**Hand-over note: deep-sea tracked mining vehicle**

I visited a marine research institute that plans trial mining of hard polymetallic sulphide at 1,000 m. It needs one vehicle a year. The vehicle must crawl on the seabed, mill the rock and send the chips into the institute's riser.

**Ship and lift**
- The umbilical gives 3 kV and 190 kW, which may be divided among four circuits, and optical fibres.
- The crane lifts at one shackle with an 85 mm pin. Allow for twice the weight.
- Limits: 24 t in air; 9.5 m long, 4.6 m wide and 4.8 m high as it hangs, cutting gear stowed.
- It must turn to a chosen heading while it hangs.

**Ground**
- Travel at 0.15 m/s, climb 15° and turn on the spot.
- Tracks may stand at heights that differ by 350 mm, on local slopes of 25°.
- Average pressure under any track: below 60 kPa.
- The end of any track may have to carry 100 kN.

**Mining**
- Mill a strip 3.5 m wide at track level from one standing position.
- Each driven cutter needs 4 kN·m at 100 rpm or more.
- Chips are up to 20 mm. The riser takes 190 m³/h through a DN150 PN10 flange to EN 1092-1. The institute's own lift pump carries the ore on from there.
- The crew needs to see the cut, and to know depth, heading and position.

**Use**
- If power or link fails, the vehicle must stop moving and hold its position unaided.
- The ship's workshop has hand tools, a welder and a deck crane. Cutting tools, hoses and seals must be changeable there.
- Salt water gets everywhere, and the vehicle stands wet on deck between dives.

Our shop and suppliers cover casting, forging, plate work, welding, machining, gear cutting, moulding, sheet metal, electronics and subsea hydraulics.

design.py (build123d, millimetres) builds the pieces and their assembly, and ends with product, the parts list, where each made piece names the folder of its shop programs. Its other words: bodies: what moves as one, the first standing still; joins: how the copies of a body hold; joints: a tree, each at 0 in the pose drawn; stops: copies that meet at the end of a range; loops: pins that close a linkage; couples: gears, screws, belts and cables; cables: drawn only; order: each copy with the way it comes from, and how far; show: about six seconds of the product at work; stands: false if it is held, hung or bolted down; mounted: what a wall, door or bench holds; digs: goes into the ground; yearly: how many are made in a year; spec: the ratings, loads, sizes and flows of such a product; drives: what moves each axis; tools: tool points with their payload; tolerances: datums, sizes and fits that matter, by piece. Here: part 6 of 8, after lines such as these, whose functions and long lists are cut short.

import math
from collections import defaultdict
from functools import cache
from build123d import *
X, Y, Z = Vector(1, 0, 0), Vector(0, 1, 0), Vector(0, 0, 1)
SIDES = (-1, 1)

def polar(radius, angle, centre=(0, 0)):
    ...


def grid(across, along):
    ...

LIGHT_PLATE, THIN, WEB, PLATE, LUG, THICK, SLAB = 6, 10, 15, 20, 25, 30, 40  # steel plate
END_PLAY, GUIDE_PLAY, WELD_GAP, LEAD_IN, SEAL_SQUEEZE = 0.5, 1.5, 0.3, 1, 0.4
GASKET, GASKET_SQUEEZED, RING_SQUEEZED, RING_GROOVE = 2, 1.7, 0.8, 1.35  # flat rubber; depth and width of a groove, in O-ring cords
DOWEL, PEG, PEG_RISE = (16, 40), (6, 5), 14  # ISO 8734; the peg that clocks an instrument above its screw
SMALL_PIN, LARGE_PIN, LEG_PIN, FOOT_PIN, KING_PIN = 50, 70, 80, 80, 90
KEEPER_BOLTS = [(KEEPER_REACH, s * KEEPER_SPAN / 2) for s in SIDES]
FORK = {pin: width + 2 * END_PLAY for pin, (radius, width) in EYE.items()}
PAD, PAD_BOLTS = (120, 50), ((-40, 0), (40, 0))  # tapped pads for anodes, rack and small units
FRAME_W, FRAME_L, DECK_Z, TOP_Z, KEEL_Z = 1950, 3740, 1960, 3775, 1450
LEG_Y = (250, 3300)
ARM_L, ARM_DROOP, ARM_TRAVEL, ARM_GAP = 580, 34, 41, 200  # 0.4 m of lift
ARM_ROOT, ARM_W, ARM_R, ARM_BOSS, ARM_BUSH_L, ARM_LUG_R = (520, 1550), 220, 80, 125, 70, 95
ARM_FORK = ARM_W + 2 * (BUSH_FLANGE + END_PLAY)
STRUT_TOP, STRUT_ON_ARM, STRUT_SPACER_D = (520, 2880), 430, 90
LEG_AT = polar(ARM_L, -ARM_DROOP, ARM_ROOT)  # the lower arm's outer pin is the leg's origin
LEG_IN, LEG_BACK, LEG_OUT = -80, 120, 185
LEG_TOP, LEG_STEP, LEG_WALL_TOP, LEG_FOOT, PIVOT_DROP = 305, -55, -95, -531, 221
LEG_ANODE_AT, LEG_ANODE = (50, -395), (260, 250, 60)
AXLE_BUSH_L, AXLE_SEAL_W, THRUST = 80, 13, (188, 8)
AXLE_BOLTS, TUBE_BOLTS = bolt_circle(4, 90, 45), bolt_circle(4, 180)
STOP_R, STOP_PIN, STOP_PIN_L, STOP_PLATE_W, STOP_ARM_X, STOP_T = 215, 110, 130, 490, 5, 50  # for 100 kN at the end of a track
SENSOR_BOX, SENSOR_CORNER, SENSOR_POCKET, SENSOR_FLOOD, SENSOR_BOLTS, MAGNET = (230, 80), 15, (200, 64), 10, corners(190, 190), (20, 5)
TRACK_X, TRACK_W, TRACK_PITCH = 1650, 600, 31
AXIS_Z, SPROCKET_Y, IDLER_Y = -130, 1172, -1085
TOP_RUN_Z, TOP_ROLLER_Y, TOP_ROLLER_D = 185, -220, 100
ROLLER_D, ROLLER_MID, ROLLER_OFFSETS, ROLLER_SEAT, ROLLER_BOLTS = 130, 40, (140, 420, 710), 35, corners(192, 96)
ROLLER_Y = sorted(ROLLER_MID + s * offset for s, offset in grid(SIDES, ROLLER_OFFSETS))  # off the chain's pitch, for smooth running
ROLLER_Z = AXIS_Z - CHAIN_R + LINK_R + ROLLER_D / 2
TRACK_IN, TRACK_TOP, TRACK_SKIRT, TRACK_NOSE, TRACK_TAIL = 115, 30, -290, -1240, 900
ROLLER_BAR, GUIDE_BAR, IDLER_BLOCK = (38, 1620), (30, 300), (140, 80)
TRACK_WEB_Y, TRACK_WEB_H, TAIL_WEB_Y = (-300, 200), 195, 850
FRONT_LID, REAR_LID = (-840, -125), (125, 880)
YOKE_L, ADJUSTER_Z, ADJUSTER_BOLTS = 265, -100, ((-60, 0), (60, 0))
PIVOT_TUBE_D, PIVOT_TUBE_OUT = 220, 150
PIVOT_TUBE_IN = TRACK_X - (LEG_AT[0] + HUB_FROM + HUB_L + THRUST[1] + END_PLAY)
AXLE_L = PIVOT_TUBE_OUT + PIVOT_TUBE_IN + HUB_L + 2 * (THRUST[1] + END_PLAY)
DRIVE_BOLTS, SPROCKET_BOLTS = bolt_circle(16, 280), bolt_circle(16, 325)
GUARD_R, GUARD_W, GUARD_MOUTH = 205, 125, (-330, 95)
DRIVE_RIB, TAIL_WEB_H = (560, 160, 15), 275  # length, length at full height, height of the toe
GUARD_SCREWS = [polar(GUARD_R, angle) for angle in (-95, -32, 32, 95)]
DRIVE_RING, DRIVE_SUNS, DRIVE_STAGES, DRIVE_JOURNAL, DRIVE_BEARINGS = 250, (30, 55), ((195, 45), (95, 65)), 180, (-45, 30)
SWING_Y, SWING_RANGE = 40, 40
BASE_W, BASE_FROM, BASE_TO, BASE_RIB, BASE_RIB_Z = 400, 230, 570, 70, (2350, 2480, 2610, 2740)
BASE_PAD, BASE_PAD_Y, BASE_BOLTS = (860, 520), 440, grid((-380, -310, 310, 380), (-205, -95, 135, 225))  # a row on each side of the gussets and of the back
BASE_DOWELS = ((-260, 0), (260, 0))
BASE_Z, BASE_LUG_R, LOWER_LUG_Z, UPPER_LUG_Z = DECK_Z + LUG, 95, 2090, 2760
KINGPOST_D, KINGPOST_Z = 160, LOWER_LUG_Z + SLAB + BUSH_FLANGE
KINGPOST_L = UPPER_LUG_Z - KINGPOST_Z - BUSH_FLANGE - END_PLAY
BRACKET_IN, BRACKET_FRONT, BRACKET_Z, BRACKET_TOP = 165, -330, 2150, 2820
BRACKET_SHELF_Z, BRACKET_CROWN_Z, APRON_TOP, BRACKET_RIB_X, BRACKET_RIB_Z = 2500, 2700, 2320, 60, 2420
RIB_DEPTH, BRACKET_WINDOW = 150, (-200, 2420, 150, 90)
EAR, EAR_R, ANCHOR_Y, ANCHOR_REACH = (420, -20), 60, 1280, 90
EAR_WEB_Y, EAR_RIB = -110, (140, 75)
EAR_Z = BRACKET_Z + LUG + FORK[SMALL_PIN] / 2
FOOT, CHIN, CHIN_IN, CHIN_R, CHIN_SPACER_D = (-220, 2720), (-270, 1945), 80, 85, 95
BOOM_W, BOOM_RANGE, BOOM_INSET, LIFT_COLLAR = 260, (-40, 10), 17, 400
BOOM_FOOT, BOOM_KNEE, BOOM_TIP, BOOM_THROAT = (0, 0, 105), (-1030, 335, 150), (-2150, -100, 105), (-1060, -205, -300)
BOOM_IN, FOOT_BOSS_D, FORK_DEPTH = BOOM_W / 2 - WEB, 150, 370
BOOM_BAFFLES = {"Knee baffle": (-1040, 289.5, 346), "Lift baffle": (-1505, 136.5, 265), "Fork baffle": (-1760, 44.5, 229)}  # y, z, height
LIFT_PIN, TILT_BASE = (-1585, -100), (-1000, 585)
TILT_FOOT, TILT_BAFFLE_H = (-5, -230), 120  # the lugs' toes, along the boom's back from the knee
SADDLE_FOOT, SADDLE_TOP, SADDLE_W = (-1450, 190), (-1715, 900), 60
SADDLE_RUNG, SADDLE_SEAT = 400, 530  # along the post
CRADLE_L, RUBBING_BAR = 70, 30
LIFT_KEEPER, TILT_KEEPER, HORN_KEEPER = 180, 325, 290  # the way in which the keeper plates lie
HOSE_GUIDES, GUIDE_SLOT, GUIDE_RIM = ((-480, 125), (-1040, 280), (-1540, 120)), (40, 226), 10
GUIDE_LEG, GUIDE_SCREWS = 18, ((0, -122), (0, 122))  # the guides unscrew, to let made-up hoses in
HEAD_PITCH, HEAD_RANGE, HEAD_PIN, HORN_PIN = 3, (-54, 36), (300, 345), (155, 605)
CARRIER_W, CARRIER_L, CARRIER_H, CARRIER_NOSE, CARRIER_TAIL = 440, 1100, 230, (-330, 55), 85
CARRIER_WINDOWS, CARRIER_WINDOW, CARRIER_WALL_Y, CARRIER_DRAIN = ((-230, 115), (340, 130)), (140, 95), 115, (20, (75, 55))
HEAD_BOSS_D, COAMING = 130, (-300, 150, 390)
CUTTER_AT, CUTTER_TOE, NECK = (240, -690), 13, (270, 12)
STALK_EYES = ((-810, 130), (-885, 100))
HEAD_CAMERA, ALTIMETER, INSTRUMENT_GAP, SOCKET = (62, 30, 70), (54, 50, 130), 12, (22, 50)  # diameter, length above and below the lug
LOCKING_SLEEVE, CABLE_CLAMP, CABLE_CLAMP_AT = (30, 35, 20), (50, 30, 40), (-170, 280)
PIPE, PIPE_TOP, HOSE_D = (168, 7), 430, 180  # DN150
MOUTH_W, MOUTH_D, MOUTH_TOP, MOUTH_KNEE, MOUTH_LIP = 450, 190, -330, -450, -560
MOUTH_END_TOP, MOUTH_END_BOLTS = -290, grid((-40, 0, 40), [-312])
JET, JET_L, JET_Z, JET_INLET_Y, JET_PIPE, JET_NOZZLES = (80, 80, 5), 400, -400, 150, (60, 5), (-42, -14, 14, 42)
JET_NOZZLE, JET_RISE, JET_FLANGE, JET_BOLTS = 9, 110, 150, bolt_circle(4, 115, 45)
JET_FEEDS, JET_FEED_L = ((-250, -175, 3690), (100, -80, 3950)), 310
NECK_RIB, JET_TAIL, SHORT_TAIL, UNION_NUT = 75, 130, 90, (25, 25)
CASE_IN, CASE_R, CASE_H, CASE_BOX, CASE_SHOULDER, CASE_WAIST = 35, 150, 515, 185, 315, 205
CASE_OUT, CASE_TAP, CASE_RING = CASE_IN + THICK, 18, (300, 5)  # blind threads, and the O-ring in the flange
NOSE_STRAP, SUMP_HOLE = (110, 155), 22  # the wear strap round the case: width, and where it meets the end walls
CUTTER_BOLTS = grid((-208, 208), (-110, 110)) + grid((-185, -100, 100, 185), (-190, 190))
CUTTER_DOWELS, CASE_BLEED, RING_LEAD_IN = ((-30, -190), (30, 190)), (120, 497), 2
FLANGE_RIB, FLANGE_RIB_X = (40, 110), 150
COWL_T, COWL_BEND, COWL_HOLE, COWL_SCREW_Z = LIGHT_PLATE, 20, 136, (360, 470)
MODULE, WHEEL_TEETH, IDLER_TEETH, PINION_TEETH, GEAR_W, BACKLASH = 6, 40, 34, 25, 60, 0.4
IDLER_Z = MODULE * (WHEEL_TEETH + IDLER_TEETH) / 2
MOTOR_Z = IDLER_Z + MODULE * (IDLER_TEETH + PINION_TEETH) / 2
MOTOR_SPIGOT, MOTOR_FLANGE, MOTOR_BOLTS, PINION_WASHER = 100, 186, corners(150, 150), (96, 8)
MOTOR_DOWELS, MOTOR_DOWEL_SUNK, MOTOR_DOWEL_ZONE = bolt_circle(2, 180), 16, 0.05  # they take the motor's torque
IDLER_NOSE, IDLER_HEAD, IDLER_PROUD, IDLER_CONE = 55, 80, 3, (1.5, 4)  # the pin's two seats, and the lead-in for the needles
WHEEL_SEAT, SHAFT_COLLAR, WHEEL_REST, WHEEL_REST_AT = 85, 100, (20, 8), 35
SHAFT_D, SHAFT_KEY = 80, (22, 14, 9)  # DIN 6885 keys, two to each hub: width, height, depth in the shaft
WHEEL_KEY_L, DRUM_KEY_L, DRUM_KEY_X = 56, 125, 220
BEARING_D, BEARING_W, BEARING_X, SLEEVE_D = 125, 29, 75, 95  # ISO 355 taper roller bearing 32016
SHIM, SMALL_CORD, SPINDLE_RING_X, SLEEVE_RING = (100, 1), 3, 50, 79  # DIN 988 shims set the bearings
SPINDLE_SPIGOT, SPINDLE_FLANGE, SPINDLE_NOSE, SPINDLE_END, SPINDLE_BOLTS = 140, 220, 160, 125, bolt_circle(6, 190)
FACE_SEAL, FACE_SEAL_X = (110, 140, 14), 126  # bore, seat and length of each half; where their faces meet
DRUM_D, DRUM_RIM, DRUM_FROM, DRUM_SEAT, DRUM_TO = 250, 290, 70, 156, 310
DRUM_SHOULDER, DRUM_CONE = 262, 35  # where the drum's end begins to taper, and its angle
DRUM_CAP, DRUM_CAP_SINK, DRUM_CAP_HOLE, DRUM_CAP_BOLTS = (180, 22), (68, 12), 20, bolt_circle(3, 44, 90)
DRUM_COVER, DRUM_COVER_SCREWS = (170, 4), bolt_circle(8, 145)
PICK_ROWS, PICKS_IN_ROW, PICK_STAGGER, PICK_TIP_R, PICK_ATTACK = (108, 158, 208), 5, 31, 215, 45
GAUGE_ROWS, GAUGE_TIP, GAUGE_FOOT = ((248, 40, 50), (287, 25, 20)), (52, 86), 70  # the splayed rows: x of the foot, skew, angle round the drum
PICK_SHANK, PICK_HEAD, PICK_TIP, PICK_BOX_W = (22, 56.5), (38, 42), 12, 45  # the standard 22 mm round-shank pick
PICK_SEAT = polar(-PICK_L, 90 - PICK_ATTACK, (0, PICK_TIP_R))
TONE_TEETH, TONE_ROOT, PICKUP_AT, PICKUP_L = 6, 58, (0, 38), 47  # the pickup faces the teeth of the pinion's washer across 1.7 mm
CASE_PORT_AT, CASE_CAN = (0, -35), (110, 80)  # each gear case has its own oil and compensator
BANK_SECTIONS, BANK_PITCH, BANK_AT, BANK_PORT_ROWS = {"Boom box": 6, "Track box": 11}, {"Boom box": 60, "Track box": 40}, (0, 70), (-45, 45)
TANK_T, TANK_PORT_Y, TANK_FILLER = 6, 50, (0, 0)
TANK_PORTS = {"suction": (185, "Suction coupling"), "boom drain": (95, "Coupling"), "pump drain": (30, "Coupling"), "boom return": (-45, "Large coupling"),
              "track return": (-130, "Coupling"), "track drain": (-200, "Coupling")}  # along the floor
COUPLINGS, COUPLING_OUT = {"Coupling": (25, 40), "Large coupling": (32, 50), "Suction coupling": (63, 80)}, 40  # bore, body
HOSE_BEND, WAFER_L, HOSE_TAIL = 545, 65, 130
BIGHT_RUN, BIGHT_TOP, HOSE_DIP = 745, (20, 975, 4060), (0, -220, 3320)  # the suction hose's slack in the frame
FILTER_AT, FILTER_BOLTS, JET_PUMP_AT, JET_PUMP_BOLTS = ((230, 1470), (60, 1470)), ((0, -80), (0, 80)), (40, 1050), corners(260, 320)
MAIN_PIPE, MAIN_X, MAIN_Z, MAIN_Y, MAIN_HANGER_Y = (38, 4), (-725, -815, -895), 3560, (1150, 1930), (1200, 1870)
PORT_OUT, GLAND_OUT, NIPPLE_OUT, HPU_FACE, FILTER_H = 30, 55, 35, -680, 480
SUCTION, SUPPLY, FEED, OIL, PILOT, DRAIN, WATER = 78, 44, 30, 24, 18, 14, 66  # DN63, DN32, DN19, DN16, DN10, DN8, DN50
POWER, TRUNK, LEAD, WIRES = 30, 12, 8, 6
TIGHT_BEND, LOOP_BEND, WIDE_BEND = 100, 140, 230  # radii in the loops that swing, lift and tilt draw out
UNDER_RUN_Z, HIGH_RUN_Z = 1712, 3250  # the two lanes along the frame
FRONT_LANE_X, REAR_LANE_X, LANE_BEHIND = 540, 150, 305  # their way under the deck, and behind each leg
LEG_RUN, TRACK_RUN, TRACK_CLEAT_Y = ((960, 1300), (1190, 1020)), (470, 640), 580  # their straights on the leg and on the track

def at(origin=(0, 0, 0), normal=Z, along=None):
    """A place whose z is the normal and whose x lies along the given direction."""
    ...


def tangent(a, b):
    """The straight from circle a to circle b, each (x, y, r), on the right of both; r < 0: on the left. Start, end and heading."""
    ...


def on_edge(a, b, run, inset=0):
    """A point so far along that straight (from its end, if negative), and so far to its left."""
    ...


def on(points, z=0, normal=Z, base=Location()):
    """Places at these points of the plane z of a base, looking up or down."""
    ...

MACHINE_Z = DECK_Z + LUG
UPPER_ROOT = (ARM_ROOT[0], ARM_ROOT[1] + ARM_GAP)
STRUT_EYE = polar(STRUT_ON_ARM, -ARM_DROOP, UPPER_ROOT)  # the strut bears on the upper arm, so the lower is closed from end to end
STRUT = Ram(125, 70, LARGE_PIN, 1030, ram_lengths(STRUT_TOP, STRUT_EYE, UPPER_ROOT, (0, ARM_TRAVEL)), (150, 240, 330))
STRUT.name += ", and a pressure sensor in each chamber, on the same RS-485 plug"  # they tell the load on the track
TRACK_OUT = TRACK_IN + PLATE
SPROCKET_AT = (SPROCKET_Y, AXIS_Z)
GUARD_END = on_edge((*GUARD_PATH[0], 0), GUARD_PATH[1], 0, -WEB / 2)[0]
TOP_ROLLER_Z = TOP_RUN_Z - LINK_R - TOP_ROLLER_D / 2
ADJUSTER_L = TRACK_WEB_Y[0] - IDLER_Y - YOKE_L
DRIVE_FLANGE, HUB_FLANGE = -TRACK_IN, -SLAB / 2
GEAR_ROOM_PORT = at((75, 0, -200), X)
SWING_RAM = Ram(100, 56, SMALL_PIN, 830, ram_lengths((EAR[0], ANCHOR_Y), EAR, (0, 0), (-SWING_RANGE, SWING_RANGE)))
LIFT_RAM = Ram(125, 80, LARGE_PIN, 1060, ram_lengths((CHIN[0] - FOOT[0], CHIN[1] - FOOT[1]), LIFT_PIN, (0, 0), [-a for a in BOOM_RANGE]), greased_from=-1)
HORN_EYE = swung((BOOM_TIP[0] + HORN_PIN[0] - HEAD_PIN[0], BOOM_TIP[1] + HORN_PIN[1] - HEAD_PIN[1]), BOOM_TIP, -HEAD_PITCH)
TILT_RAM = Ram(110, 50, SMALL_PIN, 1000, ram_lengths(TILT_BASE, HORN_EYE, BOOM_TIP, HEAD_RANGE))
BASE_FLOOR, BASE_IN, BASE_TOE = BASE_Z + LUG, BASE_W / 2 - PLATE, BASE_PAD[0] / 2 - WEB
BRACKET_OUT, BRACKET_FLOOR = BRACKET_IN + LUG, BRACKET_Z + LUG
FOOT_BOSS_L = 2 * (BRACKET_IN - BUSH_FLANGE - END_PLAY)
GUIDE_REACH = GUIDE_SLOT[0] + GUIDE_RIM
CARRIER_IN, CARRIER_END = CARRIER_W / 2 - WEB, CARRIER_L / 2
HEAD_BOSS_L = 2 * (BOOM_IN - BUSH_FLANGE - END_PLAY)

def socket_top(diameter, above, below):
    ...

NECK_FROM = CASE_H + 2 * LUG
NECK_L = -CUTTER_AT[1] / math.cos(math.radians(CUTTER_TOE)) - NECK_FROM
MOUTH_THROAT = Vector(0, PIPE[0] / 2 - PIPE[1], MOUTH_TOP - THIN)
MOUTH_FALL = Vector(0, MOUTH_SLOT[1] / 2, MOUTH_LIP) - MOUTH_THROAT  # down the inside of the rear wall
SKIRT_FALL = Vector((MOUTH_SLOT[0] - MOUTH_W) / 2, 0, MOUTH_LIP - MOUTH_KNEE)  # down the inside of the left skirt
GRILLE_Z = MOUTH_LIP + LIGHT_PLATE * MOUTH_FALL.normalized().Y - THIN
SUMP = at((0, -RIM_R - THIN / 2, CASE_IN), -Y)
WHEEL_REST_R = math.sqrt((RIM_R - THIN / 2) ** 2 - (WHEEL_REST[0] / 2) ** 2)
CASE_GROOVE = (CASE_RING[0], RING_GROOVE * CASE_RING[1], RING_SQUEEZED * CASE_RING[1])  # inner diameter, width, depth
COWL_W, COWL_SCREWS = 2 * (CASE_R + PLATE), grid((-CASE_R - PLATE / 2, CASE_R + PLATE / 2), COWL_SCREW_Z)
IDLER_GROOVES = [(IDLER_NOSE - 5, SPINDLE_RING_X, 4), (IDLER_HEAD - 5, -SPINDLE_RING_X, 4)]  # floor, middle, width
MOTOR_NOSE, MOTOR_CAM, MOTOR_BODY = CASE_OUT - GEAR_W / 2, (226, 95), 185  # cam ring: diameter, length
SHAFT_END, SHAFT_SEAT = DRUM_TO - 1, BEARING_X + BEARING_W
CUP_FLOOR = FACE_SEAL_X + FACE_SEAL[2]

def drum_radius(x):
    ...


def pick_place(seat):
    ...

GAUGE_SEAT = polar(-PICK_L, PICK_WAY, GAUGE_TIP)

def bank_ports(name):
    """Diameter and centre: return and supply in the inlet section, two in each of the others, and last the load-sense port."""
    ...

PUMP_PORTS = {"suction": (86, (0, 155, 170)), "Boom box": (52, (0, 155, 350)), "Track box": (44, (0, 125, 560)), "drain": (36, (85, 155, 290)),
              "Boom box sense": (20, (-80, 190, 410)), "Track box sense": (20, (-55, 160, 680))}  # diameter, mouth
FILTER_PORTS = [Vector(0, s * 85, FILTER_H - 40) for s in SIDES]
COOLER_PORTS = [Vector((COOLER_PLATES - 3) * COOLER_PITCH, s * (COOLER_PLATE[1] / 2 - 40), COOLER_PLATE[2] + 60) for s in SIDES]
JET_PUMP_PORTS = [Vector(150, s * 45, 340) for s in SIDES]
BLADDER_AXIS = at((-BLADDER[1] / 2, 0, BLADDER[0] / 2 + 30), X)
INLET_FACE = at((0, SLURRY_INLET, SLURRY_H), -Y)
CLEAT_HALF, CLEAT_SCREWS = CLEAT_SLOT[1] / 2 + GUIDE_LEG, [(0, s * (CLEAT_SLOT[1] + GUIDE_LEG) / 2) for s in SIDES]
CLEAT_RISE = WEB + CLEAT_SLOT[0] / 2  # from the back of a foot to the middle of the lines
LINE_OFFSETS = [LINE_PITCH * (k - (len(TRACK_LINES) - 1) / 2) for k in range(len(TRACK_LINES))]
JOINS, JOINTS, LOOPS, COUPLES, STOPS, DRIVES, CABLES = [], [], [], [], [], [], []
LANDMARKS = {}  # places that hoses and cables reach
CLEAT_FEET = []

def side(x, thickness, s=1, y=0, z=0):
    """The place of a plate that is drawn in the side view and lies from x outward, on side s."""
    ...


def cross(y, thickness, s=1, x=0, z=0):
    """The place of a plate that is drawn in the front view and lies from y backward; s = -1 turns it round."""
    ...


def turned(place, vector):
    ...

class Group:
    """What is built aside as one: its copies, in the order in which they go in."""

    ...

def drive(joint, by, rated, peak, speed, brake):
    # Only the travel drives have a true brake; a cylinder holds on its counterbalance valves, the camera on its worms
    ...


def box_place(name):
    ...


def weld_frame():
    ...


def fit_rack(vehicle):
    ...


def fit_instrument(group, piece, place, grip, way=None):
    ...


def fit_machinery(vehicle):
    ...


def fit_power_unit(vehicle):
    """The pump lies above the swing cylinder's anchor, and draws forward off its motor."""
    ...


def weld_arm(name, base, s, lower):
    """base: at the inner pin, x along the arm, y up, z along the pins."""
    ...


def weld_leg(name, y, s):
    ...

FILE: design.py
def build_track(name, y, s):
    body = f"{name} track"
    base = Pos(s * TRACK_X, y, LEG_AT[1] - PIVOT_DROP) * Rot(-TRACK_PITCH, 0, 0)
    track = Group(body, body, base)

    def outward(x, y=0, z=0, way=1):
        return at((s * x, y, z), way * s * X, Y)

    inner = track.put("Track drive plate", side(-TRACK_OUT, PLATE, s))
    across = [track.put("Track web", cross(y, PLATE, z=TRACK_TOP - WEB - TRACK_WEB_H / 2), s * X, weld=inner) for y in TRACK_WEB_Y]
    across.append(track.put("Track tail web", cross(TAIL_WEB_Y, PLATE, z=TRACK_TOP - WEB - TAIL_WEB_H / 2), s * X, weld=inner))
    outer = track.put("Track outer plate", side(TRACK_IN, PLATE, s), s * X, weld=across)
    for m, plate in zip(SIDES, (inner, outer)):
        track.put("Roller bar", Pos(m * s * ROLLER_BOLTS[-1][0], ROLLER_MID, ROLLER_Z + ROLLER_SEAT), -Z, weld=plate)
        for z in (-IDLER_BLOCK[1] / 2 - GUIDE_PLAY - PLATE, IDLER_BLOCK[1] / 2 + GUIDE_PLAY):
            track.put("Idler guide", Pos(m * s * (TRACK_IN - GUIDE_BAR[0] / 2), IDLER_Y + 50, AXIS_Z + z), -Y, 400, weld=plate)
    track.put("Track front lid", Pos(0, 0, TRACK_TOP - WEB), weld=[inner, outer])
    track.put("Track rear lid", Pos(0, sum(REAR_LID) / 2, TRACK_TOP - WEB), weld=[inner, outer])
    tube = track.put("Pivot tube", outward(-PIVOT_TUBE_IN), -s * X, 400, weld=[inner, outer])
    arm = track.put("Stop arm", side(STOP_ARM_X - PIVOT_TUBE_IN, STOP_T, s), -s * X, weld=tube)
    stop = track.put("Stop pin", outward(STOP_ARM_X - PIVOT_TUBE_IN + STOP_T + 8, 0, -STOP_R, -1), weld=arm)
    guard = outward(-TRACK_OUT, *SPROCKET_AT, -1)
    shield = track.put("Motor guard", guard, weld=inner)
    for m in SIDES:
        track.put("Drive rib", at((-s * TRACK_OUT, SPROCKET_Y + GUARD_END, AXIS_Z + m * GUARD_MOUTH[1] + s * PLATE / 2), -s * Z, -Y), -s * X, weld=[inner, shield])
    track.cleat_foot("Cleat pad", (-s * (TRACK_OUT + CLEAT_RISE), TRACK_CLEAT_Y, AXIS_Z), -s * X, Z, inner, [-s * X * 200, -Z * 300])

    # Travel drive and sprocket
    hub, carrier, rotor = f"{name} sprocket", f"{name} planet carrier", f"{name} motor"
    place = outward(0, *SPROCKET_AT)
    unit = [track.copy(piece, place, on_body) for piece, on_body in (("Drive spindle", None), ("Travel motor", None), ("Travel motor rotor", rotor), ("Planet carrier", carrier), ("Drive hub", hub))]
    unit += [track.copy(piece, place * Pos(0, 0, z)) for piece, z in (*(("Drive bearing", z) for z in DRIVE_BEARINGS), ("Drive face seal", -82))]
    track.step(unit, s * X, 500)
    track.bolt(16, 45, on(DRIVE_BOLTS, -TRACK_OUT, -Z, base=place))
    sprocket = track.put("Sprocket", place * Pos(0, 0, HUB_FLANGE), travel=400, body=hub)
    track.bolt(16, 60, on(SPROCKET_BOLTS, SLAB / 2, base=place), hub)
    track.put("Gear compensator", place * GEAR_ROOM_PORT, [Y * 16, -s * X * 200])
    track.put("Motor cover", guard * Pos(0, 0, GUARD_W), travel=100)
    track.bolt(8, 20, on(GUARD_SCREWS, GUARD_W + 6, base=guard))
    for joint, moves in ((f"{name} drive", hub), (carrier, carrier), (rotor, rotor)):
        track.hinge(joint, body, moves, (0, *SPROCKET_AT), X)
    drive(f"{name} drive", unit[1:3], 11000, 12000, 50, True)  # 80 cm3 at 21 MPa through 51:1; 0.2 m/s takes 34 L/min
    first, second = (DRIVE_RING / sun for sun in DRIVE_SUNS)  # both stages turn the ring; the second's carrier stands still
    COUPLES.append({"follows": carrier, "drive": f"{name} drive", "ratio": -second, "between": [unit[3], unit[4]], "unit": True})
    COUPLES.append({"follows": rotor, "drive": carrier, "ratio": 1 + first + first / second, "between": [unit[2], unit[3]], "unit": True})
    LANDMARKS[f"{name} motor"] = base * place

    # Idler with its adjuster, rollers and chain
    front = Group(f"{name} idler group", body, base * Pos(0, IDLER_Y, AXIS_Z))
    wheels = {f"{name} idler": (front.copy("Idler", at(normal=X), f"{name} idler"), IDLER_Y, AXIS_Z)}
    front.step([front.copy("Idler yoke", Location()), wheels[f"{name} idler"][0]], Z)
    adjuster = at((0, YOKE_L, ADJUSTER_Z - AXIS_Z), Y, X)
    front.put("Track adjuster", adjuster)
    front.bolt(16, 40, on(ADJUSTER_BOLTS, 15, base=adjuster))
    track.take(front, -Y, 1100)
    track.bolt(16, 40, on(ADJUSTER_BOLTS, ADJUSTER_L + PLATE, base=Pos(0, IDLER_Y, AXIS_Z) * adjuster))
    for k, (piece, y, z, seat) in enumerate([("Roller", y, ROLLER_Z, ROLLER_SEAT) for y in ROLLER_Y] + [("Top roller", TOP_ROLLER_Y, TOP_ROLLER_Z, TOP_ROLLER_Z - TRACK_TOP)], 1):
        mount, wheel = at((0, y, z), Z if piece == "Roller" else -Z), f"{name} roller {k}"
        wheels[wheel] = (track.copy(piece, at((0, y, z), X), wheel), y, z)
        track.step([track.copy(f"{piece} axle", mount), wheels[wheel][0]], turned(mount, -Z))
        track.bolt(12, 45 if piece == "Roller" else 40, on(ROLLER_BOLTS, seat - 25, -Z, base=mount))
    chain = track.copy("Track chain", side(0, 0))
    track.steps.append({"put": [chain], "in_place": "wound"})
    for wheel, (copy, y, z) in wheels.items():
        track.hinge(wheel, body, wheel, (0, y, z), X)
        COUPLES.append({"follows": wheel, "drive": f"{name} drive", "between": [copy, sprocket], "belt": chain})

    # Pivot axle
    track.put("Pivot axle", outward(PIVOT_TUBE_OUT - AXLE_L), travel=AXLE_L + 50)
    end = outward(PIVOT_TUBE_OUT)
    track.put("Axle end plate", end)
    track.bolt(16, 45, on(AXLE_BOLTS + TUBE_BOLTS, PLATE, base=end))
    track.put("Thrust washer", outward(-PIVOT_TUBE_IN - END_PLAY, way=-1), travel=400)
    return track, stop, base * outward(PIVOT_TUBE_OUT - AXLE_L, way=-1)


def fit_corner(vehicle, name, y, s):
    lower, upper, leg_body = f"{name} lower arm", f"{name} upper arm", f"{name} leg"

    def point(xz, rise=0):
        return Vector(s * xz[0], y, xz[1] + rise)

    along = (point(LEG_AT) - point(ARM_ROOT)).normalized()
    up, axis, end = (-s * Y).cross(along), -s * Y, Y if y > FRAME_L / 2 else -Y
    strut = vehicle.ram("Strut", STRUT, f"{name} strut", point(STRUT_TOP), point(STRUT_EYE), axis, "frame", upper, point(STRUT_EYE) - point(STRUT_TOP), 1700)
    vehicle.pin("Strut top pin", point(STRUT_TOP), end, Z)
    vehicle.take(weld_arm(upper, at(point(UPPER_ROOT), axis, along), s, False), -Z, 700)
    vehicle.pin("Arm pin", point(UPPER_ROOT), -Y, -s * X)
    for m in SIDES:
        vehicle.put("Strut spacer", at(point(STRUT_EYE) + m * Y * FORK[LARGE_PIN] / 2, m * Y), [-along * 88, up * 260], body=upper)
    vehicle.pin("Strut pin", point(STRUT_EYE), -Y, -along, upper)
    vehicle.take(weld_arm(lower, at(point(ARM_ROOT), axis, along), s, True), -Z, 500)
    vehicle.pin("Arm pin", point(ARM_ROOT), -Y, -s * X)
    leg, stop_plate = weld_leg(leg_body, y, s)
    vehicle.take(leg, along, 400)
    for rise in (0, ARM_GAP):
        vehicle.pin("Arm pin", point(LEG_AT, rise), -Y, s * X, leg_body)
    face = leg.base * at((s * LEG_ANODE_AT[0], -ARM_FORK / 2 - LUG, LEG_ANODE_AT[1]), -Y)
    vehicle.put("Leg anode", face, body=leg_body)
    vehicle.bolt(12, 35, on(PAD_BOLTS, 14, base=face), leg_body, clear=80)

    track, stop_pin, axle_end = build_track(name, y, s)
    vehicle.take(track, s * X, 500)
    vehicle.put("Thrust washer", axle_end * Pos(0, 0, -THRUST[1]), travel=60, body=track.body)
    cap = vehicle.put("Axle cap", axle_end, travel=60, body=track.body)
    vehicle.bolt(16, 45, on(AXLE_BOLTS, PLATE, base=axle_end), track.body)
    vehicle.put("Sensor magnet", axle_end * Pos(0, 0, PLATE), travel=60, body=track.body, glue=cap)
    cover = leg.base * at((s * LEG_IN, 0, -PIVOT_DROP), -s * X, Y)
    vehicle.put("Sensor cover", cover, travel=100, body=leg_body)
    vehicle.bolt(10, 100, on(SENSOR_BOLTS, SENSOR_BOX[1], base=cover), leg_body, socket=True)
    LANDMARKS[f"{name} sensor"] = cover * Pos(0, 0, SENSOR_BOX[1])
    vehicle.put("Angle sensor", LANDMARKS[f"{name} sensor"], travel=60, body=leg_body)
    LANDMARKS[f"{name} track"] = track.base

    vehicle.hinge(f"{name} lift", "frame", upper, point(UPPER_ROOT), axis, range=[0, ARM_TRAVEL])
    vehicle.hinge(leg_body, upper, leg_body, point(LEG_AT, ARM_GAP), axis)
    vehicle.hinge(lower, "frame", lower, point(ARM_ROOT), axis)
    LOOPS.append({"between": [lower, leg_body], "at": list(point(LEG_AT)), "axis": list(axis)})
    vehicle.hinge(f"{name} pitch", leg_body, track.body, track.base.position, X, range=[0, 2 * TRACK_PITCH])
    STOPS.extend({"joint": f"{name} pitch", "at": angle, "between": [stop_pin, stop_plate]} for angle in (0, 2 * TRACK_PITCH))
    drive(f"{name} lift", strut, 58000, 73000, 3, True)  # 100 kN on the leg; the peak is the cylinder's at its shortest lever


def weld_base():
    base = Group("boom base", "frame", Pos(0, SWING_Y, 0))
    plate = base.put("Base plate", Pos(0, BASE_PAD_Y - SWING_Y, BASE_Z))
    back = base.put("Base back", cross(BASE_TO, PLATE, z=(BASE_FLOOR + UPPER_LUG_Z + SLAB) / 2), Z, weld=plate)
    sides = [base.put("Base side", side(BASE_IN, PLATE, s, z=BASE_FLOOR), Z, weld=[plate, back]) for s in SIDES]
    lower = base.put("Lower swing lug", Pos(0, 0, LOWER_LUG_Z), -Y, 500, weld=sides)
    front = base.put("Base front", cross(BASE_FROM + 15, PLATE, z=(LOWER_LUG_Z + SLAB + UPPER_LUG_Z) / 2), -Y, weld=sides + [lower])
    base.put("Upper swing lug", Pos(0, 0, UPPER_LUG_Z), weld=sides + [front])
    for s, wall in zip(SIDES, sides):
        base.put("Base gusset", cross(BASE_FROM, SLAB, s, BASE_W / 2, BASE_FLOOR), s * X, weld=[plate, wall])
    for (s, wall), z in grid(zip(SIDES, sides), BASE_RIB_Z):
        base.put("Base rib", at((s * BASE_W / 2, BASE_TO, z - s * WEB / 2), s * Z, s * X), s * X, weld=[wall, back])
    return base


def weld_bracket():
    bracket = Group("swing bracket", "swing bracket", Pos(0, SWING_Y, 0))
    floor = bracket.put("Bracket floor", Pos(0, 0, BRACKET_Z))
    sides = [bracket.put("Bracket side", side(BRACKET_IN, LUG, s, z=BRACKET_FLOOR), Z, weld=floor) for s in SIDES]
    web = bracket.put("Bracket web", cross(BRACKET_FRONT + RIB_DEPTH, WEB, z=(BRACKET_FLOOR + BRACKET_SHELF_Z) / 2), Z, 700, weld=sides + [floor])
    ribs = [bracket.put("Bracket rib", side(BRACKET_RIB_X - PLATE / 2, PLATE, s, BRACKET_FRONT, BRACKET_FLOOR), -Y, weld=[floor, web]) for s in SIDES]
    bracket.put("Bracket apron", cross(BRACKET_FRONT, PLATE, z=(BRACKET_FLOOR + APRON_TOP) / 2), -Y, weld=sides + [floor])
    for s, wall, rib in zip(SIDES, sides, ribs):
        bracket.put("Bracket stiffener", Pos(s * (BRACKET_IN + BRACKET_RIB_X + PLATE / 2) / 2, BRACKET_FRONT + 35, BRACKET_RIB_Z), -Y, weld=[wall, rib])
        stay = bracket.put("Ear web", cross(EAR_WEB_Y, PLATE, s, BRACKET_OUT + EAR_RIB[0] / 2, EAR_Z), s * X, weld=[floor, wall])
        bracket.put("Ear rib", at((s * BRACKET_OUT, EAR_WEB_Y, EAR_Z - s * WEB / 2), s * Z, s * X), -Y, weld=[wall, stay])
        bracket.put("Bracket ear", at((0, 0, EAR_Z + (FORK[SMALL_PIN] + LUG - s * LUG) / 2), s * Z, s * X), Z, 700, weld=[wall, stay])
        bracket.put("Chin lug", side(CHIN_IN, LUG, s, *CHIN), -Z, weld=floor)
    decks = [bracket.put(piece, Pos(0, 0, z), weld=sides) for piece, z in (("Bracket shelf", BRACKET_SHELF_Z), ("Bracket crown", BRACKET_CROWN_Z))]
    place = Pos(0, 0, KINGPOST_Z) * Rot(0, 0, 40)
    post = bracket.put("Kingpost", place, travel=700, weld=decks + [floor])
    bracket.bushes("Swing bush", post, place, KINGPOST_D, KINGPOST_L)
    return bracket


BOOM_AT = Pos(0, SWING_Y + FOOT[0], FOOT[1])
HEAD_AT = BOOM_AT * Pos(0, *BOOM_TIP[:2]) * Rot(-HEAD_PITCH, 0, 0) * Pos(0, -HEAD_PIN[0], -HEAD_PIN[1])
SADDLE_AT = at((0, *SADDLE_FOOT), (0, SADDLE_TOP[0] - SADDLE_FOOT[0], SADDLE_TOP[1] - SADDLE_FOOT[1]), X)


def weld_boom():
    boom = Group("boom", "boom", BOOM_AT)
    right = boom.put("Boom side", side(BOOM_IN, WEB, -1))
    inside = [boom.put(piece, cross(y, THIN, z=z), X, weld=right) for piece, (y, z, high) in BOOM_BAFFLES.items()]
    back = Vector(0, *polar(1, tangent(BOOM_FOOT, BOOM_KNEE)[2]))
    toes = [boom.put("Tilt baffle", at((0, *on_edge(BOOM_FOOT, BOOM_KNEE, run, BOOM_INSET + (THIN + TILT_BAFFLE_H) / 2)), back), X, weld=right)
            for run in (TILT_FOOT[0] - LUG, TILT_FOOT[1])]
    sides = [right, boom.put("Boom side", side(BOOM_IN, WEB), weld=inside + toes)]
    top = boom.put("Boom top", side(-BOOM_IN, 0), Z, weld=sides + inside + toes)
    bottom = boom.put("Boom bottom", side(-BOOM_IN, 0), -Z, weld=sides + inside)
    foot = side(-FOOT_BOSS_L / 2, 0) * Rot(0, 0, 35)
    seat = boom.put("Foot boss", foot, travel=400, weld=sides)
    posts = []
    for s, wall in zip(SIDES, sides):
        boom.put("Fork doubler", side(BOOM_W / 2, PLATE, s), s * X, weld=wall)
        boom.put("Lift lug", side(FORK[LARGE_PIN] / 2, LUG, s), -Z, weld=bottom)
        boom.put("Tilt lug", side(FORK[SMALL_PIN] / 2, LUG, s), Z, weld=top)
        posts.append(boom.put("Saddle post", SADDLE_AT * side(BOOM_W / 2, THIN, s), s * X, weld=wall))
        for y, z in HOSE_GUIDES:
            boom.put("Guide foot", side(BOOM_W / 2, WEB, s, y, z), s * X, weld=wall)
    boom.put("Saddle rung", SADDLE_AT * at((-BOOM_W / 2, 0, SADDLE_RUNG), X, -Y), turned(SADDLE_AT, -Y), weld=posts)
    boom.put("Saddle cradle", SADDLE_AT * at((0, CRADLE_L / 2, SADDLE_SEAT), -Y, X), turned(SADDLE_AT, -Y), weld=posts)
    for s in SIDES:
        boom.put("Rubbing bar", SADDLE_AT * at((-BOOM_W / 2, s * (CRADLE_L + RUBBING_BAR) / 2, SADDLE_SEAT - 5), X), turned(SADDLE_AT, s * Y), weld=posts)
    boom.bushes("Foot bush", seat, foot, FOOT_BOSS_D, FOOT_BOSS_L)
    for s, (y, z) in grid(SIDES, HOSE_GUIDES):
        boom.put("Hose guide", cross(y - PLATE / 2, PLATE, s, BOOM_W / 2 + WEB, z), s * X)
        boom.bolt(8, 60, on(GUIDE_SCREWS, WEB + GUIDE_REACH, base=at((s * BOOM_W / 2, y, z), s * X, Y)), socket=True)
    return boom


def cutter_place(k):
    return Pos(0, k * CUTTER_AT[0], CUTTER_AT[1]) * Rot(-k * CUTTER_TOE, 0, 0)


def weld_carrier():
    head = Group("carrier", "head", HEAD_AT)
    floor = head.put("Carrier floor", Location())
    sides = [head.put("Carrier side", side(CARRIER_IN, WEB, s), Z, weld=floor) for s in SIDES]
    wall = head.put("Carrier wall", cross(CARRIER_WALL_Y, WEB, z=(CARRIER_H - 10 + PLATE) / 2), Z, weld=sides + [floor])
    deck = head.put("Carrier deck", side(-CARRIER_IN, 0), Z, weld=sides + [wall])
    horns = [head.put("Horn", side(FORK[SMALL_PIN] / 2, LUG, s), Y + Z, weld=[floor, wall]) for s in SIDES]
    head.put("Carrier tail", cross(CARRIER_END - WEB, WEB, z=(CARRIER_TAIL + PLATE) / 2), Y, weld=sides + [floor])
    place = side(-HEAD_BOSS_L / 2, 0, 1, *HEAD_PIN) * Rot(0, 0, 60)
    seat = head.put("Head boss", place, weld=horns)
    coamings = [head.put("Coaming", side(BOOM_IN, WEB, s), Z, weld=deck) for s in SIDES]
    head.put("Cable clamp", at((-BOOM_W / 2, *CABLE_CLAMP_AT), -X, Z), weld=coamings[0])
    head.put("Sensor stalk", side(-THIN / 2, 0), Z, weld=deck)
    for k in SIDES:
        neck = cutter_place(k) * at((0, 0, NECK_FROM), Z, k * X)
        tube = head.put("Neck", neck, -Z, weld=floor)
        ribs = [head.put("Neck rib", neck * cross(-THIN / 2, THIN, s, (NECK[0] + NECK_RIB) / 2, (NECK_L - THIN / 2 * math.tan(math.radians(CUTTER_TOE))) / 2), -Z, weld=[tube, floor]) for s in SIDES]
        head.put("Neck flange", neck * Pos(0, 0, -LUG), -Z, weld=[tube, *ribs])
    pipe = head.put("Head pipe", Pos(0, 0, MOUTH_TOP), travel=800, weld=[floor, deck])
    head.put("Slurry tail", Pos(0, 0, PIPE_TOP - HOSE_TAIL), weld=pipe)
    hangers = [head.put("Mouth hanger", side(MOUTH_W / 2 - WEB, WEB, s), s * X, weld=floor) for s in SIDES]
    roof = head.put("Mouth roof", Pos(0, 0, MOUTH_TOP - THIN), -Z, weld=[pipe, *hangers])
    halves = [Rot(0, 0, turn) for turn in (0, 180)]
    walls = [head.put("Suction mouth", half * at(MOUTH_THROAT, X.cross(MOUTH_FALL), X), -Z, weld=roof) for half in halves]
    for half in halves:
        head.put("Mouth skirt", half * at((MOUTH_W / 2, 0, MOUTH_KNEE), SKIRT_FALL.cross(Y), -Y), weld=walls)
    head.put("Grille", Pos(0, 0, GRILLE_Z), -Z, weld=walls)
    head.bushes("Head bush", seat, place, HEAD_BOSS_D, HEAD_BOSS_L)
    return head

def weld_jets(s):
    jets = Group(f"{'left' if s > 0 else 'right'} jets", "head", HEAD_AT)
    x = s * (MOUTH_W / 2 + LUG + JET[0] / 2)
    end = jets.put("Mouth end", side(MOUTH_W / 2, LUG, s))
    manifold = jets.put("Left jet manifold" if s > 0 else "Jet manifold", at((x, -JET_L / 2, JET_Z), Y, -X), s * X, weld=end)
    for m in SIDES:
        jets.put("Jet cap", at((x, m * JET_L / 2, JET_Z), m * Y), weld=manifold)
    inlet = Pos(x, JET_INLET_Y, JET_Z + JET[1] / 2)
    stub = jets.put("Jet inlet", inlet, weld=manifold)
    jets.put("Jet flange", inlet * Pos(0, 0, JET_RISE), weld=stub)
    LANDMARKS["jet", s] = inlet * Pos(0, 0, JET_RISE + WEB)
    return jets


def key_seat(x, m, diameter=SHAFT_D):
    """The place of a key on top of the drum shaft, or (m = -1) under it."""
    return at((x, 0, m * (diameter / 2 - SHAFT_KEY[2])), m * Z)


def build_cutter(name, k):
    """Housing, gears, motor and bearings; the drums follow once it hangs on the carrier."""
    cutter = Group(name, "head", HEAD_AT * cutter_place(k))
    idler, motor = f"{name} idler gear", f"{name} motor"

    def axial(x, z=0, s=1, key=Z):
        return at((s * x, 0, z), s * X, key)

    plates = [cutter.put("Motor plate", axial(CASE_IN, s=-1, key=-Y))]
    rim = cutter.put("Gear case rim", side(-CASE_IN, 0), weld=plates)
    for s in SIDES:
        cutter.put("Wheel rest", Rot(s * WHEEL_REST_AT, 0, 0) * Pos(0, 0, -WHEEL_REST_R), X, weld=rim)
    plates.append(cutter.put("Gear case plate", axial(CASE_IN, key=Y), weld=rim))
    walls = [cutter.put("Cutter end wall", cross(y, PLATE), m * Y, weld=plates) for m, y in zip(SIDES, (-CASE_R - PLATE, CASE_R))]
    cutter.put("Nose strap", side(-NOSE_STRAP[0] / 2, 0), -Z, 350, weld=plates + walls)
    top = cutter.put("Cutter flange", Pos(0, 0, CASE_H), weld=plates + walls + [rim])
    for s in SIDES:
        cutter.put("Flange rib", at((s * FLANGE_RIB_X - k * THIN / 2, k * (CASE_R + PLATE), CASE_H), k * X, k * Y), k * Y, weld=[walls[k > 0], top])
    for s in SIDES:
        cutter.put("Oil plug", axial(CASE_OUT, s=s, key=s * Y) * Pos(*CASE_BLEED), travel=60)
    cutter.put("Sump plug", side(-CASE_IN, 0) * SUMP, travel=60)
    wheel = cutter.put("Drum wheel", axial(-GEAR_W / 2), Z, 700, name)
    shaft = Group(f"{name} shaft", name, cutter.base)
    spindle = shaft.put("Drum shaft", axial(0))
    for m in SIDES:
        shaft.put("Wheel key", key_seat(0, m, WHEEL_SEAT), travel=40)
    cutter.take(shaft, X, 400)

    # The idler goes in as one cartridge and lies in the wheel's teeth; the pin's nose finds it with 8 mm to spare all round
    place = axial(-GEAR_W / 2, IDLER_Z) * Rot(0, 0, 180 / IDLER_TEETH)
    gear_set = Group(idler, idler, cutter.base)
    middle = gear_set.put("Idler gear", place)
    for s in SIDES:
        gear_set.put("Needle cage", axial(0, IDLER_Z, s))
        gear_set.put("Idler washer", axial(GEAR_W / 2, IDLER_Z, s), press=middle)
    cutter.take(gear_set, Z, 500)
    axle = Group(f"{name} idler pin", "head", cutter.base * axial(0, IDLER_Z, -1))
    axle.put("Idler pin", Location())
    for piece, (floor, z, wide) in zip(("Nose O-ring", "Pin O-ring"), IDLER_GROOVES):
        axle.put(piece, Pos(0, 0, z), z * Z, 30)
    cutter.take(axle, X, 170)
    keeper = axial(CASE_OUT, IDLER_Z + IDLER_HEAD / 2)
    cutter.put("Keeper plate", keeper)
    cutter.bolt(10, 25, on(KEEPER_BOLTS, THIN, base=keeper))
    for y, z in MOTOR_DOWELS:
        cutter.put("Dowel", at((MOTOR_DOWEL_SUNK - CASE_OUT, y, MOTOR_Z + z), -X), press=plates[0])
    pinion = cutter.put("Pinion", axial(-GEAR_W / 2, MOTOR_Z, key=-Z), Z, body=motor)
    flange = axial(CASE_OUT, MOTOR_Z, -1, -Z)
    unit = [cutter.copy("Cutter motor", flange), cutter.copy("Cutter motor shaft", flange, motor)]
    cutter.step(unit, -X)
    cutter.bolt(12, 110, on(MOTOR_BOLTS, MOTOR_CAM[1], base=flange), socket=True)
    cutter.put("Pinion washer", axial(GEAR_W / 2, MOTOR_Z), travel=60, body=motor)
    cutter.bolt(12, 30, [axial(GEAR_W / 2 + PINION_WASHER[1], MOTOR_Z)], motor)
    cutter.put("Gear cover gasket", axial(CASE_OUT, MOTOR_Z))
    cover = axial(CASE_OUT + GASKET_SQUEEZED, MOTOR_Z)
    cutter.put("Gear cover", cover)
    cutter.bolt(12, 35, on(MOTOR_BOLTS, PLATE, base=cover), socket=True)
    for piece, point in (("Speed pickup", PICKUP_AT), ("Case compensator", CASE_PORT_AT)):
        cutter.put(piece, cover * Pos(*point, PLATE), travel=60)
        LANDMARKS[name, piece] = cutter.base * cover * Pos(*point, PLATE)
    cutter.put("Wheel spacer", axial(GEAR_W / 2, s=-1), body=name)
    for s in SIDES:
        cutter.put("Bearing shim", axial(BEARING_X - SHIM[1], s=s), body=name)
        place, sealed = at(normal=s * X, along=Y), Group(f"{name} {'left' if s > 0 else 'right'} carrier", "head", cutter.base)
        carrier = sealed.put("Bearing carrier", place)
        sealed.put("Carrier O-ring", axial(SPINDLE_RING_X, s=s), -s * X, 30)
        cutter.take(sealed, s * X, 300)
        cutter.bolt(12, 30, on(SPINDLE_BOLTS, CASE_OUT + WEB, base=place), socket=True)
        cutter.step([cup := cutter.copy("Bearing cup", axial(BEARING_X, s=s)), cone := cutter.copy("Bearing cone", axial(BEARING_X, s=s), name)], s * X)
        JOINS.extend([[cup, carrier, "press"], [cone, spindle, "press"]])
        cutter.put("Drum seal", axial(FACE_SEAL_X - FACE_SEAL[2], s=s), press=carrier)
        cutter.put("Seal sleeve", axial(SHAFT_SEAT, s=s), body=name)
        cutter.put("Sleeve O-ring", axial(CUP_FLOOR + RING_GROOVE * SMALL_CORD / 2, s=s), body=name)
        turning = Group(f"{sealed.name} seal", name, cutter.base)
        holder = turning.put("Seal cup", place)
        turning.put("Drum seal", at((s * CUP_FLOOR, 0, 0), -s * X), travel=40, press=holder)
        cutter.take(turning, s * X, 300)
    cutter.put("Case O-ring", Pos(0, 0, CASE_H + LUG - CASE_GROOVE[2] / 2), travel=30)
    for joint, z in ((name, 0), (idler, IDLER_Z), (motor, MOTOR_Z)):
        cutter.hinge(joint, "head", joint, (0, 0, z), -k * X)
    COUPLES.append({"follows": idler, "drive": name, "ratio": -WHEEL_TEETH / IDLER_TEETH, "between": [middle, wheel]})
    COUPLES.append({"follows": motor, "drive": idler, "ratio": -IDLER_TEETH / PINION_TEETH, "between": [pinion, middle]})
    drive(name, unit, 4000, 4200, 630, False)  # 950 cm3 at 18 MPa through 1.6:1; 105 rpm takes 160 L/min
    LANDMARKS[name] = cutter.base * flange
    return cutter


def weld_drum(name, base, k, s):
    """The two cutters turn against each other and sweep the chips under the suction mouth. The outer two rows of picks cut sideways, 50 mm deep a pass."""
    drum = Group(f"{name} {'left' if s > 0 else 'right'} drum", name, base)
    shell = drum.put("Drum", at(normal=s * X, along=Z))

    def row(x, first, seat=Location()):
        return [at((s * x, 0, 0), k * X, Y) * Rot(0, 0, first + 360 * n / PICKS_IN_ROW + 18 * s) * seat * Pos(0, 0, -PICK_BOX_W / 2) for n in range(PICKS_IN_ROW)]

    seats = {}
    for count, x in enumerate(PICK_ROWS):
        for place in row(x, PICK_STAGGER * count):
            seats[drum.put("Pick box", place, turned(place, (*polar(1, 115), 0)), 100, weld=shell)] = place * pick_place(PICK_SEAT)
    for x, skew, first in GAUGE_ROWS:
        for place in row(x, first, Pos(0, drum_radius(x)) * Rot(k * s * DRUM_CONE * (x > DRUM_SHOULDER), 0, 0) * Rot(0, -k * s * skew, 0)):
            seats[drum.put("Gauge box", place, turned(place, Y), 100, weld=shell)] = place * pick_place(GAUGE_SEAT)
    for box, place in seats.items():
        drum.put("Pick", place, travel=90, press=box)  # its spring sleeve grips the bore and lets it turn
    return drum


def build_head():
    head = weld_carrier()
    for name, k, flange in zip(("front cutter", "rear cutter"), SIDES, ("Neck flange-1", "Neck flange-2")):
        place = cutter_place(k)
        for seat in on(CUTTER_DOWELS, CASE_H + LUG + DOWEL[1] / 2, -Z, base=place):
            head.put("Dowel", seat, travel=40, press=flange)
        head.take(build_cutter(name, k), [turned(place, -Z * 24), Vector(0, k, -0.3) * 600])
        ribbed = [(x, y) for x, y in CUTTER_BOLTS if k * y > CASE_R]
        head.bolt(20, 50, on(ribbed, CASE_H, -Z, base=place), socket=True, then=[turned(place, k * Y * 300)])
        head.bolt(20, 50, on([hole for hole in CUTTER_BOLTS if hole not in ribbed], CASE_H, -Z, base=place), socket=True, clear=5, aside=X * 300)
    for name, k in zip(("front cutter", "rear cutter"), SIDES):
        place = cutter_place(k)
        for s in SIDES:
            for m in SIDES:
                head.put("Drum key", place * key_seat(s * DRUM_KEY_X, m), travel=30, body=name)
            head.take(weld_drum(name, HEAD_AT * place, k, s), s * X, 400)
            end = place * at((s * DRUM_TO, 0, 0), s * X, s * Z)
            head.put("Drum cap", end, travel=100, body=name)
            head.bolt(12, 30, on(DRUM_CAP_BOLTS, DRUM_CAP[1] - DRUM_CAP_SINK[1], base=end), name, socket=True)
            head.put("Drum cover", end * Pos(0, 0, DRUM_CAP[1]), travel=100, body=name)
            head.bolt(6, 16, on(DRUM_COVER_SCREWS, DRUM_CAP[1] + DRUM_COVER[1], base=end), name, socket=True)
            head.put("Motor cowl", place * cross(-COWL_W / 2, COWL_W, s), s * X)
            head.bolt(8, 20, [place * at((s * (CASE_BOX + COWL_T), y, z), s * X) for y, z in COWL_SCREWS], socket=True)
    for s in SIDES:
        head.take(weld_jets(s), s * X, 300)
        head.bolt(12, 40, on(MOUTH_END_BOLTS, LUG, base=at((s * MOUTH_W / 2, 0, 0), s * X, s * Y)))
        head.put("Jet hose tail", LANDMARKS["jet", s], s * X)
        head.bolt(12, 30, on(JET_BOLTS, 15, base=LANDMARKS["jet", s]))
    for piece, size, eye in zip(("Head camera", "Altimeter"), (HEAD_CAMERA, ALTIMETER), STALK_EYES):
        place = at((-THIN / 2, *eye), Z, -X)
        fit_instrument(head, piece, place, THIN)
        head.put("Locking sleeve", place * socket_top(*size), travel=60)
    return head


def fit_swing(vehicle):
    base, axis = weld_base(), Vector(0, 0, (LOWER_LUG_Z + UPPER_LUG_Z + SLAB) / 2)
    base.take(weld_bracket(), -Y, 500)
    base.pin("Kingpin", axis, Z, Y)
    for place in on(BASE_DOWELS, -DOWEL[1] / 2, base=Pos(0, BASE_PAD_Y, BASE_Z)):
        vehicle.put("Dowel", place, travel=60, press="Base pad-1")
    vehicle.take(base, [Z * 25, -Y * 900])
    vehicle.bolt(20, 45, on(BASE_BOLTS, LUG, base=Pos(0, BASE_PAD_Y, BASE_Z)), clear=350, then=[-Y * 1200])
    vehicle.hinge("boom swing", "frame", "swing bracket", base.point(axis), Z, range=[-SWING_RANGE, SWING_RANGE])
    for s, name in zip(SIDES, ("right swing", "left swing")):
        anchor, ear = Vector(s * EAR[0], SWING_Y + ANCHOR_Y, EAR_Z), Vector(s * EAR[0], SWING_Y + EAR[1], EAR_Z)
        swing = vehicle.ram("Swing", SWING_RAM, name, anchor, ear, -s * Z, "frame", "swing bracket", [s * X * 200, -Y * 1600])
        vehicle.pin("Cylinder pin", anchor, Z, Y)
        vehicle.pin("Cylinder pin", ear, Z, -s * X, "swing bracket")
    # Past 33 degrees of swing the controller lets the head tuck only 10 degrees from upright, clear of the front tracks
    # Both cylinders drive it, with their port reliefs at 10 MPa to spare the boom's fork; a drive names only one
    drive("boom swing", swing, 40000, 42000, 5, True)


def fit_boom(vehicle):
    def on_boom(point):
        return (BOOM_AT * Pos(0, *point[:2])).position

    def way(angle):
        return Vector(0, *polar(1, angle))

    vehicle.take(weld_boom(), -Y, 500)
    vehicle.pin("Foot pin", on_boom(BOOM_FOOT), -X, Y, "swing bracket")
    # The range is the cylinder's stroke, which ends with saddle and suction hose still clear of the rack and its camera
    vehicle.hinge("boom lift", "swing bracket", "boom", on_boom(BOOM_FOOT), -X, range=list(BOOM_RANGE))
    chin = Vector(0, SWING_Y + CHIN[0], CHIN[1])
    lift = vehicle.ram("Lift", LIFT_RAM, "lift", chin, on_boom(LIFT_PIN), X, "swing bracket", "boom", -Z - Y)
    for s in SIDES:
        vehicle.put("Chin spacer", at(chin + s * X * FORK[LARGE_PIN] / 2, s * X), -Z, body="swing bracket")
    vehicle.pin("Chin pin", chin, -X, way(70), "swing bracket")
    vehicle.pin("Lift pin", on_boom(LIFT_PIN), -X, way(LIFT_KEEPER), "boom", [-X * 15, -Z * 400])
    drive("boom lift", lift, 90000, 130000, 5, True)
    tilt = vehicle.ram("Tilt", TILT_RAM, "tilt", on_boom(TILT_BASE), on_boom(HORN_EYE), X, "boom", "head", on_boom(HORN_EYE) - on_boom(TILT_BASE), 1200)
    vehicle.pin("Cylinder pin", on_boom(TILT_BASE), -X, way(TILT_KEEPER), "boom")
    vehicle.take(build_head(), -Y - Z, 700)
    vehicle.pin("Head pin", on_boom(BOOM_TIP), -X, Y, "boom")
    vehicle.hinge("head tilt", "boom", "head", on_boom(BOOM_TIP), X, range=list(HEAD_RANGE))
    vehicle.pin("Cylinder pin", on_boom(HORN_EYE), -X, way(HORN_KEEPER - HEAD_PITCH), "head")
    drive("head tilt", tilt, 30000, 37000, 5, True)  # pull and push at the shortest lever


def fit_cleats(vehicle):
    for foot, place, body, then in CLEAT_FEET:
        seat, way = place * at((PLATE / 2, 0, WEB), -X, Z), [turned(place, Z * 60), *then]
        vehicle.put("Cleat cushion", seat, way, body=body, glue=foot)
        vehicle.put("Hose cleat", seat, way, body=body)
        vehicle.bolt(8, 60, on(CLEAT_SCREWS, WEB + GUIDE_REACH, base=place), body, socket=True, then=then)


CORNERS = {"front right": (LEG_Y[0], -1), "front left": (LEG_Y[0], 1), "rear right": (LEG_Y[1], -1), "rear left": (LEG_Y[1], 1)}
VEHICLE = weld_frame()
fit_machinery(VEHICLE)
fit_swing(VEHICLE)
fit_power_unit(VEHICLE)
for corner, (corner_y, corner_side) in CORNERS.items():
    fit_corner(VEHICLE, corner, corner_y, corner_side)
fit_boom(VEHICLE)
fit_rack(VEHICLE)
fit_cleats(VEHICLE)


# ================================================================ hoses and cables
RUBBER, WEATHERED, TAN = "black rubber", "#43464b rubber", "#b0803f rubber"
DRAIN_RUN = [(-620, 3150, 3340), (-620, 2300, 3340)]  # the travel drives' drains join it at tees


def lay(diameter, *stretches, finish=RUBBER):
    """A hose or cable through corners; a stretch is a body and its corners (x, y, z), with the bend's radius if it is wider than the least.

    A pair of bodies shares a bend that opens and closes between them; with None, that end of the bend hangs free.
    """
    nodes = [(body, Vector(*tuple(corner)[:3]), (*corner, 3.3 * diameter)[3]) for body, *points in stretches for corner in points]
    ways = [(b[1] - a[1]).normalized() for a, b in zip(nodes, nodes[1:])]
    through = [(nodes[0][0], nodes[0][1], ways[0])]
    for (body, corner, radius), before, after in zip(nodes[1:], ways, ways[1:]):
        run = radius * math.tan(math.radians(before.get_angle(after)) / 2)
        near, far = (body, body) if isinstance(body, str) else body
        through += [(near, corner - before * run, before), (far, corner + after * run, after)] if run > 2 else [(near, corner, before)]
    through.append((nodes[-1][0], nodes[-1][1], ways[-1]))
    CABLES.append({"d": diameter, "finish": finish, "through": [[body, list(point), list(way)] for body, point, way in through if body]})


def spot(place, *point):
    return (place * Pos(*point)).position


def out_of(place, port, way, run=100):
    """A port, and the first corner of the hose that leaves it."""
    return [spot(place, port), spot(place, Vector(port) + way * run)]


def into(*port):
    return out_of(*port)[::-1]


def valve(name, section, row, run=130):
    return out_of(box_place(name), Vector(*BANK_AT, -PORT_OUT) + Vector(bank_ports(name)[2 * section + row][1]), -Z, run + 40 * row)


def guides(s, slot, count=3):
    """The way along the boom's side, so far above the middle of its guides."""
    return [spot(BOOM_AT, s * (BOOM_W / 2 + WEB + GUIDE_SLOT[0] / 2), y, z + slot) for y, z in HOSE_GUIDES[:count]]


def before_guides(s, slot):
    """The bend that lines a hose up with the first guide."""
    first, second = guides(s, slot, 2)
    return (*(first + (first - second) / 8), LOOP_BEND)


def down_the_leg(name, y, s, k, start):
    """From the drop in the rear bay, under the deck, down the leg and past the pitch pivot; k spaces the lines."""
    offset, leg, track = LINE_OFFSETS[k], f"{name} leg", f"{name} track"
    behind, z = y + LANE_BEHIND, UNDER_RUN_Z + offset
    if y < FRAME_L / 2:
        under = [(s * FRONT_LANE_X, start.Y - 150 * (s < 0), z), (s * FRONT_LANE_X, behind + offset, z)]
    else:
        under = [(s * REAR_LANE_X, start.Y, z), (s * REAR_LANE_X, behind, z), (s * FRONT_LANE_X, behind, z)]
    above, below = ((s * x, behind + offset, high, 200) for x, high in LEG_RUN)
    ahead, astern = ((*spot(LANDMARKS[track], -s * (TRACK_OUT + CLEAT_RISE), along, AXIS_Z + offset), 150) for along in TRACK_RUN)
    return [("frame", (start.X, start.Y, z), *under), (leg, above), ((leg, None), below), ((None, track), ahead), (track, astern)]


def lay_slurry_and_water():
    # One hose runs from the pump to the head, free in fairlead and saddle; its slack lies in the bight, the dip and the arch.
    # That serves each joint's whole range. Together, the controller takes 0.8 degree off the head's tuck for each degree that the boom is lowered
    tail, bend = out_of(LANDMARKS["slurry"] * INLET_FACE, (0, 0, WAFER_L + HOSE_TAIL), Z, BIGHT_RUN)
    lay(HOSE_D, ("frame", tail, (*bend, HOSE_BEND), (*BIGHT_TOP, HOSE_BEND), (*HOSE_DIP, 950)), ("boom", (0, -1350, 3485, 3000)),
        (("boom", "head"), (*spot(HEAD_AT, 0, 0, 1320), HOSE_BEND)), ("head", spot(HEAD_AT, 0, 0, PIPE_TOP)), finish=TAN)
    feeds = ([(190, 1005, 3565), (JET_FEEDS[0][0], 870, 3565), (JET_FEEDS[0][0], 650, 3565), (JET_FEEDS[0][0], 330, JET_FEEDS[0][2])], [(190, 1095, JET_FEEDS[1][2], 300)])
    loops = ([(-400, -1360, 1760, 500)], [(430, -1040, 2140, 400)])  # with the arch at the head, slack for the boom fully lowered and swung
    for s, port, mouth, feed, loop, run in zip(SIDES, JET_PUMP_PORTS, JET_FEEDS, feeds, loops, (150, 900)):
        lay(WATER, ("frame", spot(LANDMARKS["jet_pump"], port), *feed, Vector(mouth) + Y * (JET_FEED_L + SHORT_TAIL)))
        tail, bend = out_of(at(mouth, -Y), (0, 0, WEB + JET_TAIL), Z, run)
        lay(WATER, ("frame", tail, (*bend, 210 + 250 * (s > 0))), ("boom", *loop),
            ("head", *into(HEAD_AT * LANDMARKS["jet", s], (0, 0, JET_TAIL), Z, 740)), finish=WEATHERED)


def under_tank(name, run):
    return out_of(LANDMARKS["tank"], (TANK_PORTS[name][0], TANK_PORT_Y, -COUPLING_OUT), -Z, run)


def over_pump(name, run):
    return out_of(LANDMARKS["pump"], PUMP_PORTS[name][1], Y, run)


def lay_oil_supply():
    """Tank, double pump, a filter to each valve bank, and back, from the boom box through the cooler. The mains carry the boom box's supply, the track box's return and the drains."""
    suction, to_tracks, to_boom = over_pump("suction", 275), over_pump("Track box", 110), over_pump("Boom box", 155)
    lay(SUCTION, ("frame", *under_tank("suction", 262), (490, 850, 2860), *suction[::-1]))
    fronts, backs = ([out_of(Pos(x, y, MAIN_Z), way * SHORT_TAIL, way, 155) for x in MAIN_X] for y, way in zip(MAIN_Y, (-Y, Y)))
    goals = ([(-400, 1700, 3400), (-500, 2900, 3400), *valve("Track box", 0, 1)[::-1]], [(-420, 1700, 3470), (-420, backs[0][1].Y, MAIN_Z), *backs[0][::-1]])
    for size, point, source, goal in zip((FEED, SUPPLY), FILTER_AT, (to_tracks, to_boom), goals):
        bowl, run = Pos(*point, MACHINE_Z), 3.5 * size
        inlet = into(bowl, FILTER_PORTS[1], Y, run)
        lay(size, ("frame", *source, (*tuple(inlet[0])[:2], source[1].Z), *inlet))
        outlet = out_of(bowl, FILTER_PORTS[0], -Y, run)
        lay(size, ("frame", *outlet, (*tuple(outlet[1])[:2], goal[0][2]), *goal))
    lay(SUPPLY, ("frame", *fronts[0], (-770, 740, 3480), *valve("Boom box", 0, 1, 125)[::-1]))
    warm, cooled = (out_of(LANDMARKS["cooler"], port, Z, run) for port, run in zip(COOLER_PORTS, (370, 200)))
    lay(SUPPLY, ("frame", *valve("Boom box", 0, 0, 160), (-785, 490, 2830), *warm[::-1]))
    lay(SUPPLY, ("frame", *cooled, (-495, 800, 2900), *under_tank("boom return", 210)[::-1]))
    lay(FEED, ("frame", *over_pump("drain", 150), (575, 900, 2770), (-380, 800, 2830), *under_tank("pump drain", 200)[::-1]))
    senses = {"Boom box": [(200, 1350, 3100), (-700, 1350, 3300), (-780, 780, 3340), (-800, 600, 3340)], "Track box": [(330, 1700, 3330), (-330, 1760, 3330), (-620, 2820, 3290)]}
    for name, way in senses.items():
        lay(TRUNK, ("frame", *over_pump(f"{name} sense", 350), *way, *valve(name, BANK_SECTIONS[name], 0, 70)[::-1]))
    lay(FEED, ("frame", *valve("Track box", 0, 0), (-690, 2900, MAIN_Z), (-740, 2330, MAIN_Z), *backs[1][::-1]))
    lay(FEED, ("frame", *fronts[1], (-700, 880, 2920), *under_tank("track return", 190)[::-1]))
    lay(FEED, ("frame", *fronts[2], (-770, 940, 2940), *under_tank("track drain", 170)[::-1]))
    bladder = out_of(LANDMARKS["bladder"] * BLADDER_AXIS, -Z * NIPPLE_OUT, -Z, 300)
    lay(FEED, ("frame", *bladder, *DRAIN_RUN, (-720, 2140, 3386), (MAIN_X[2], 2140, MAIN_Z), backs[2][0]))
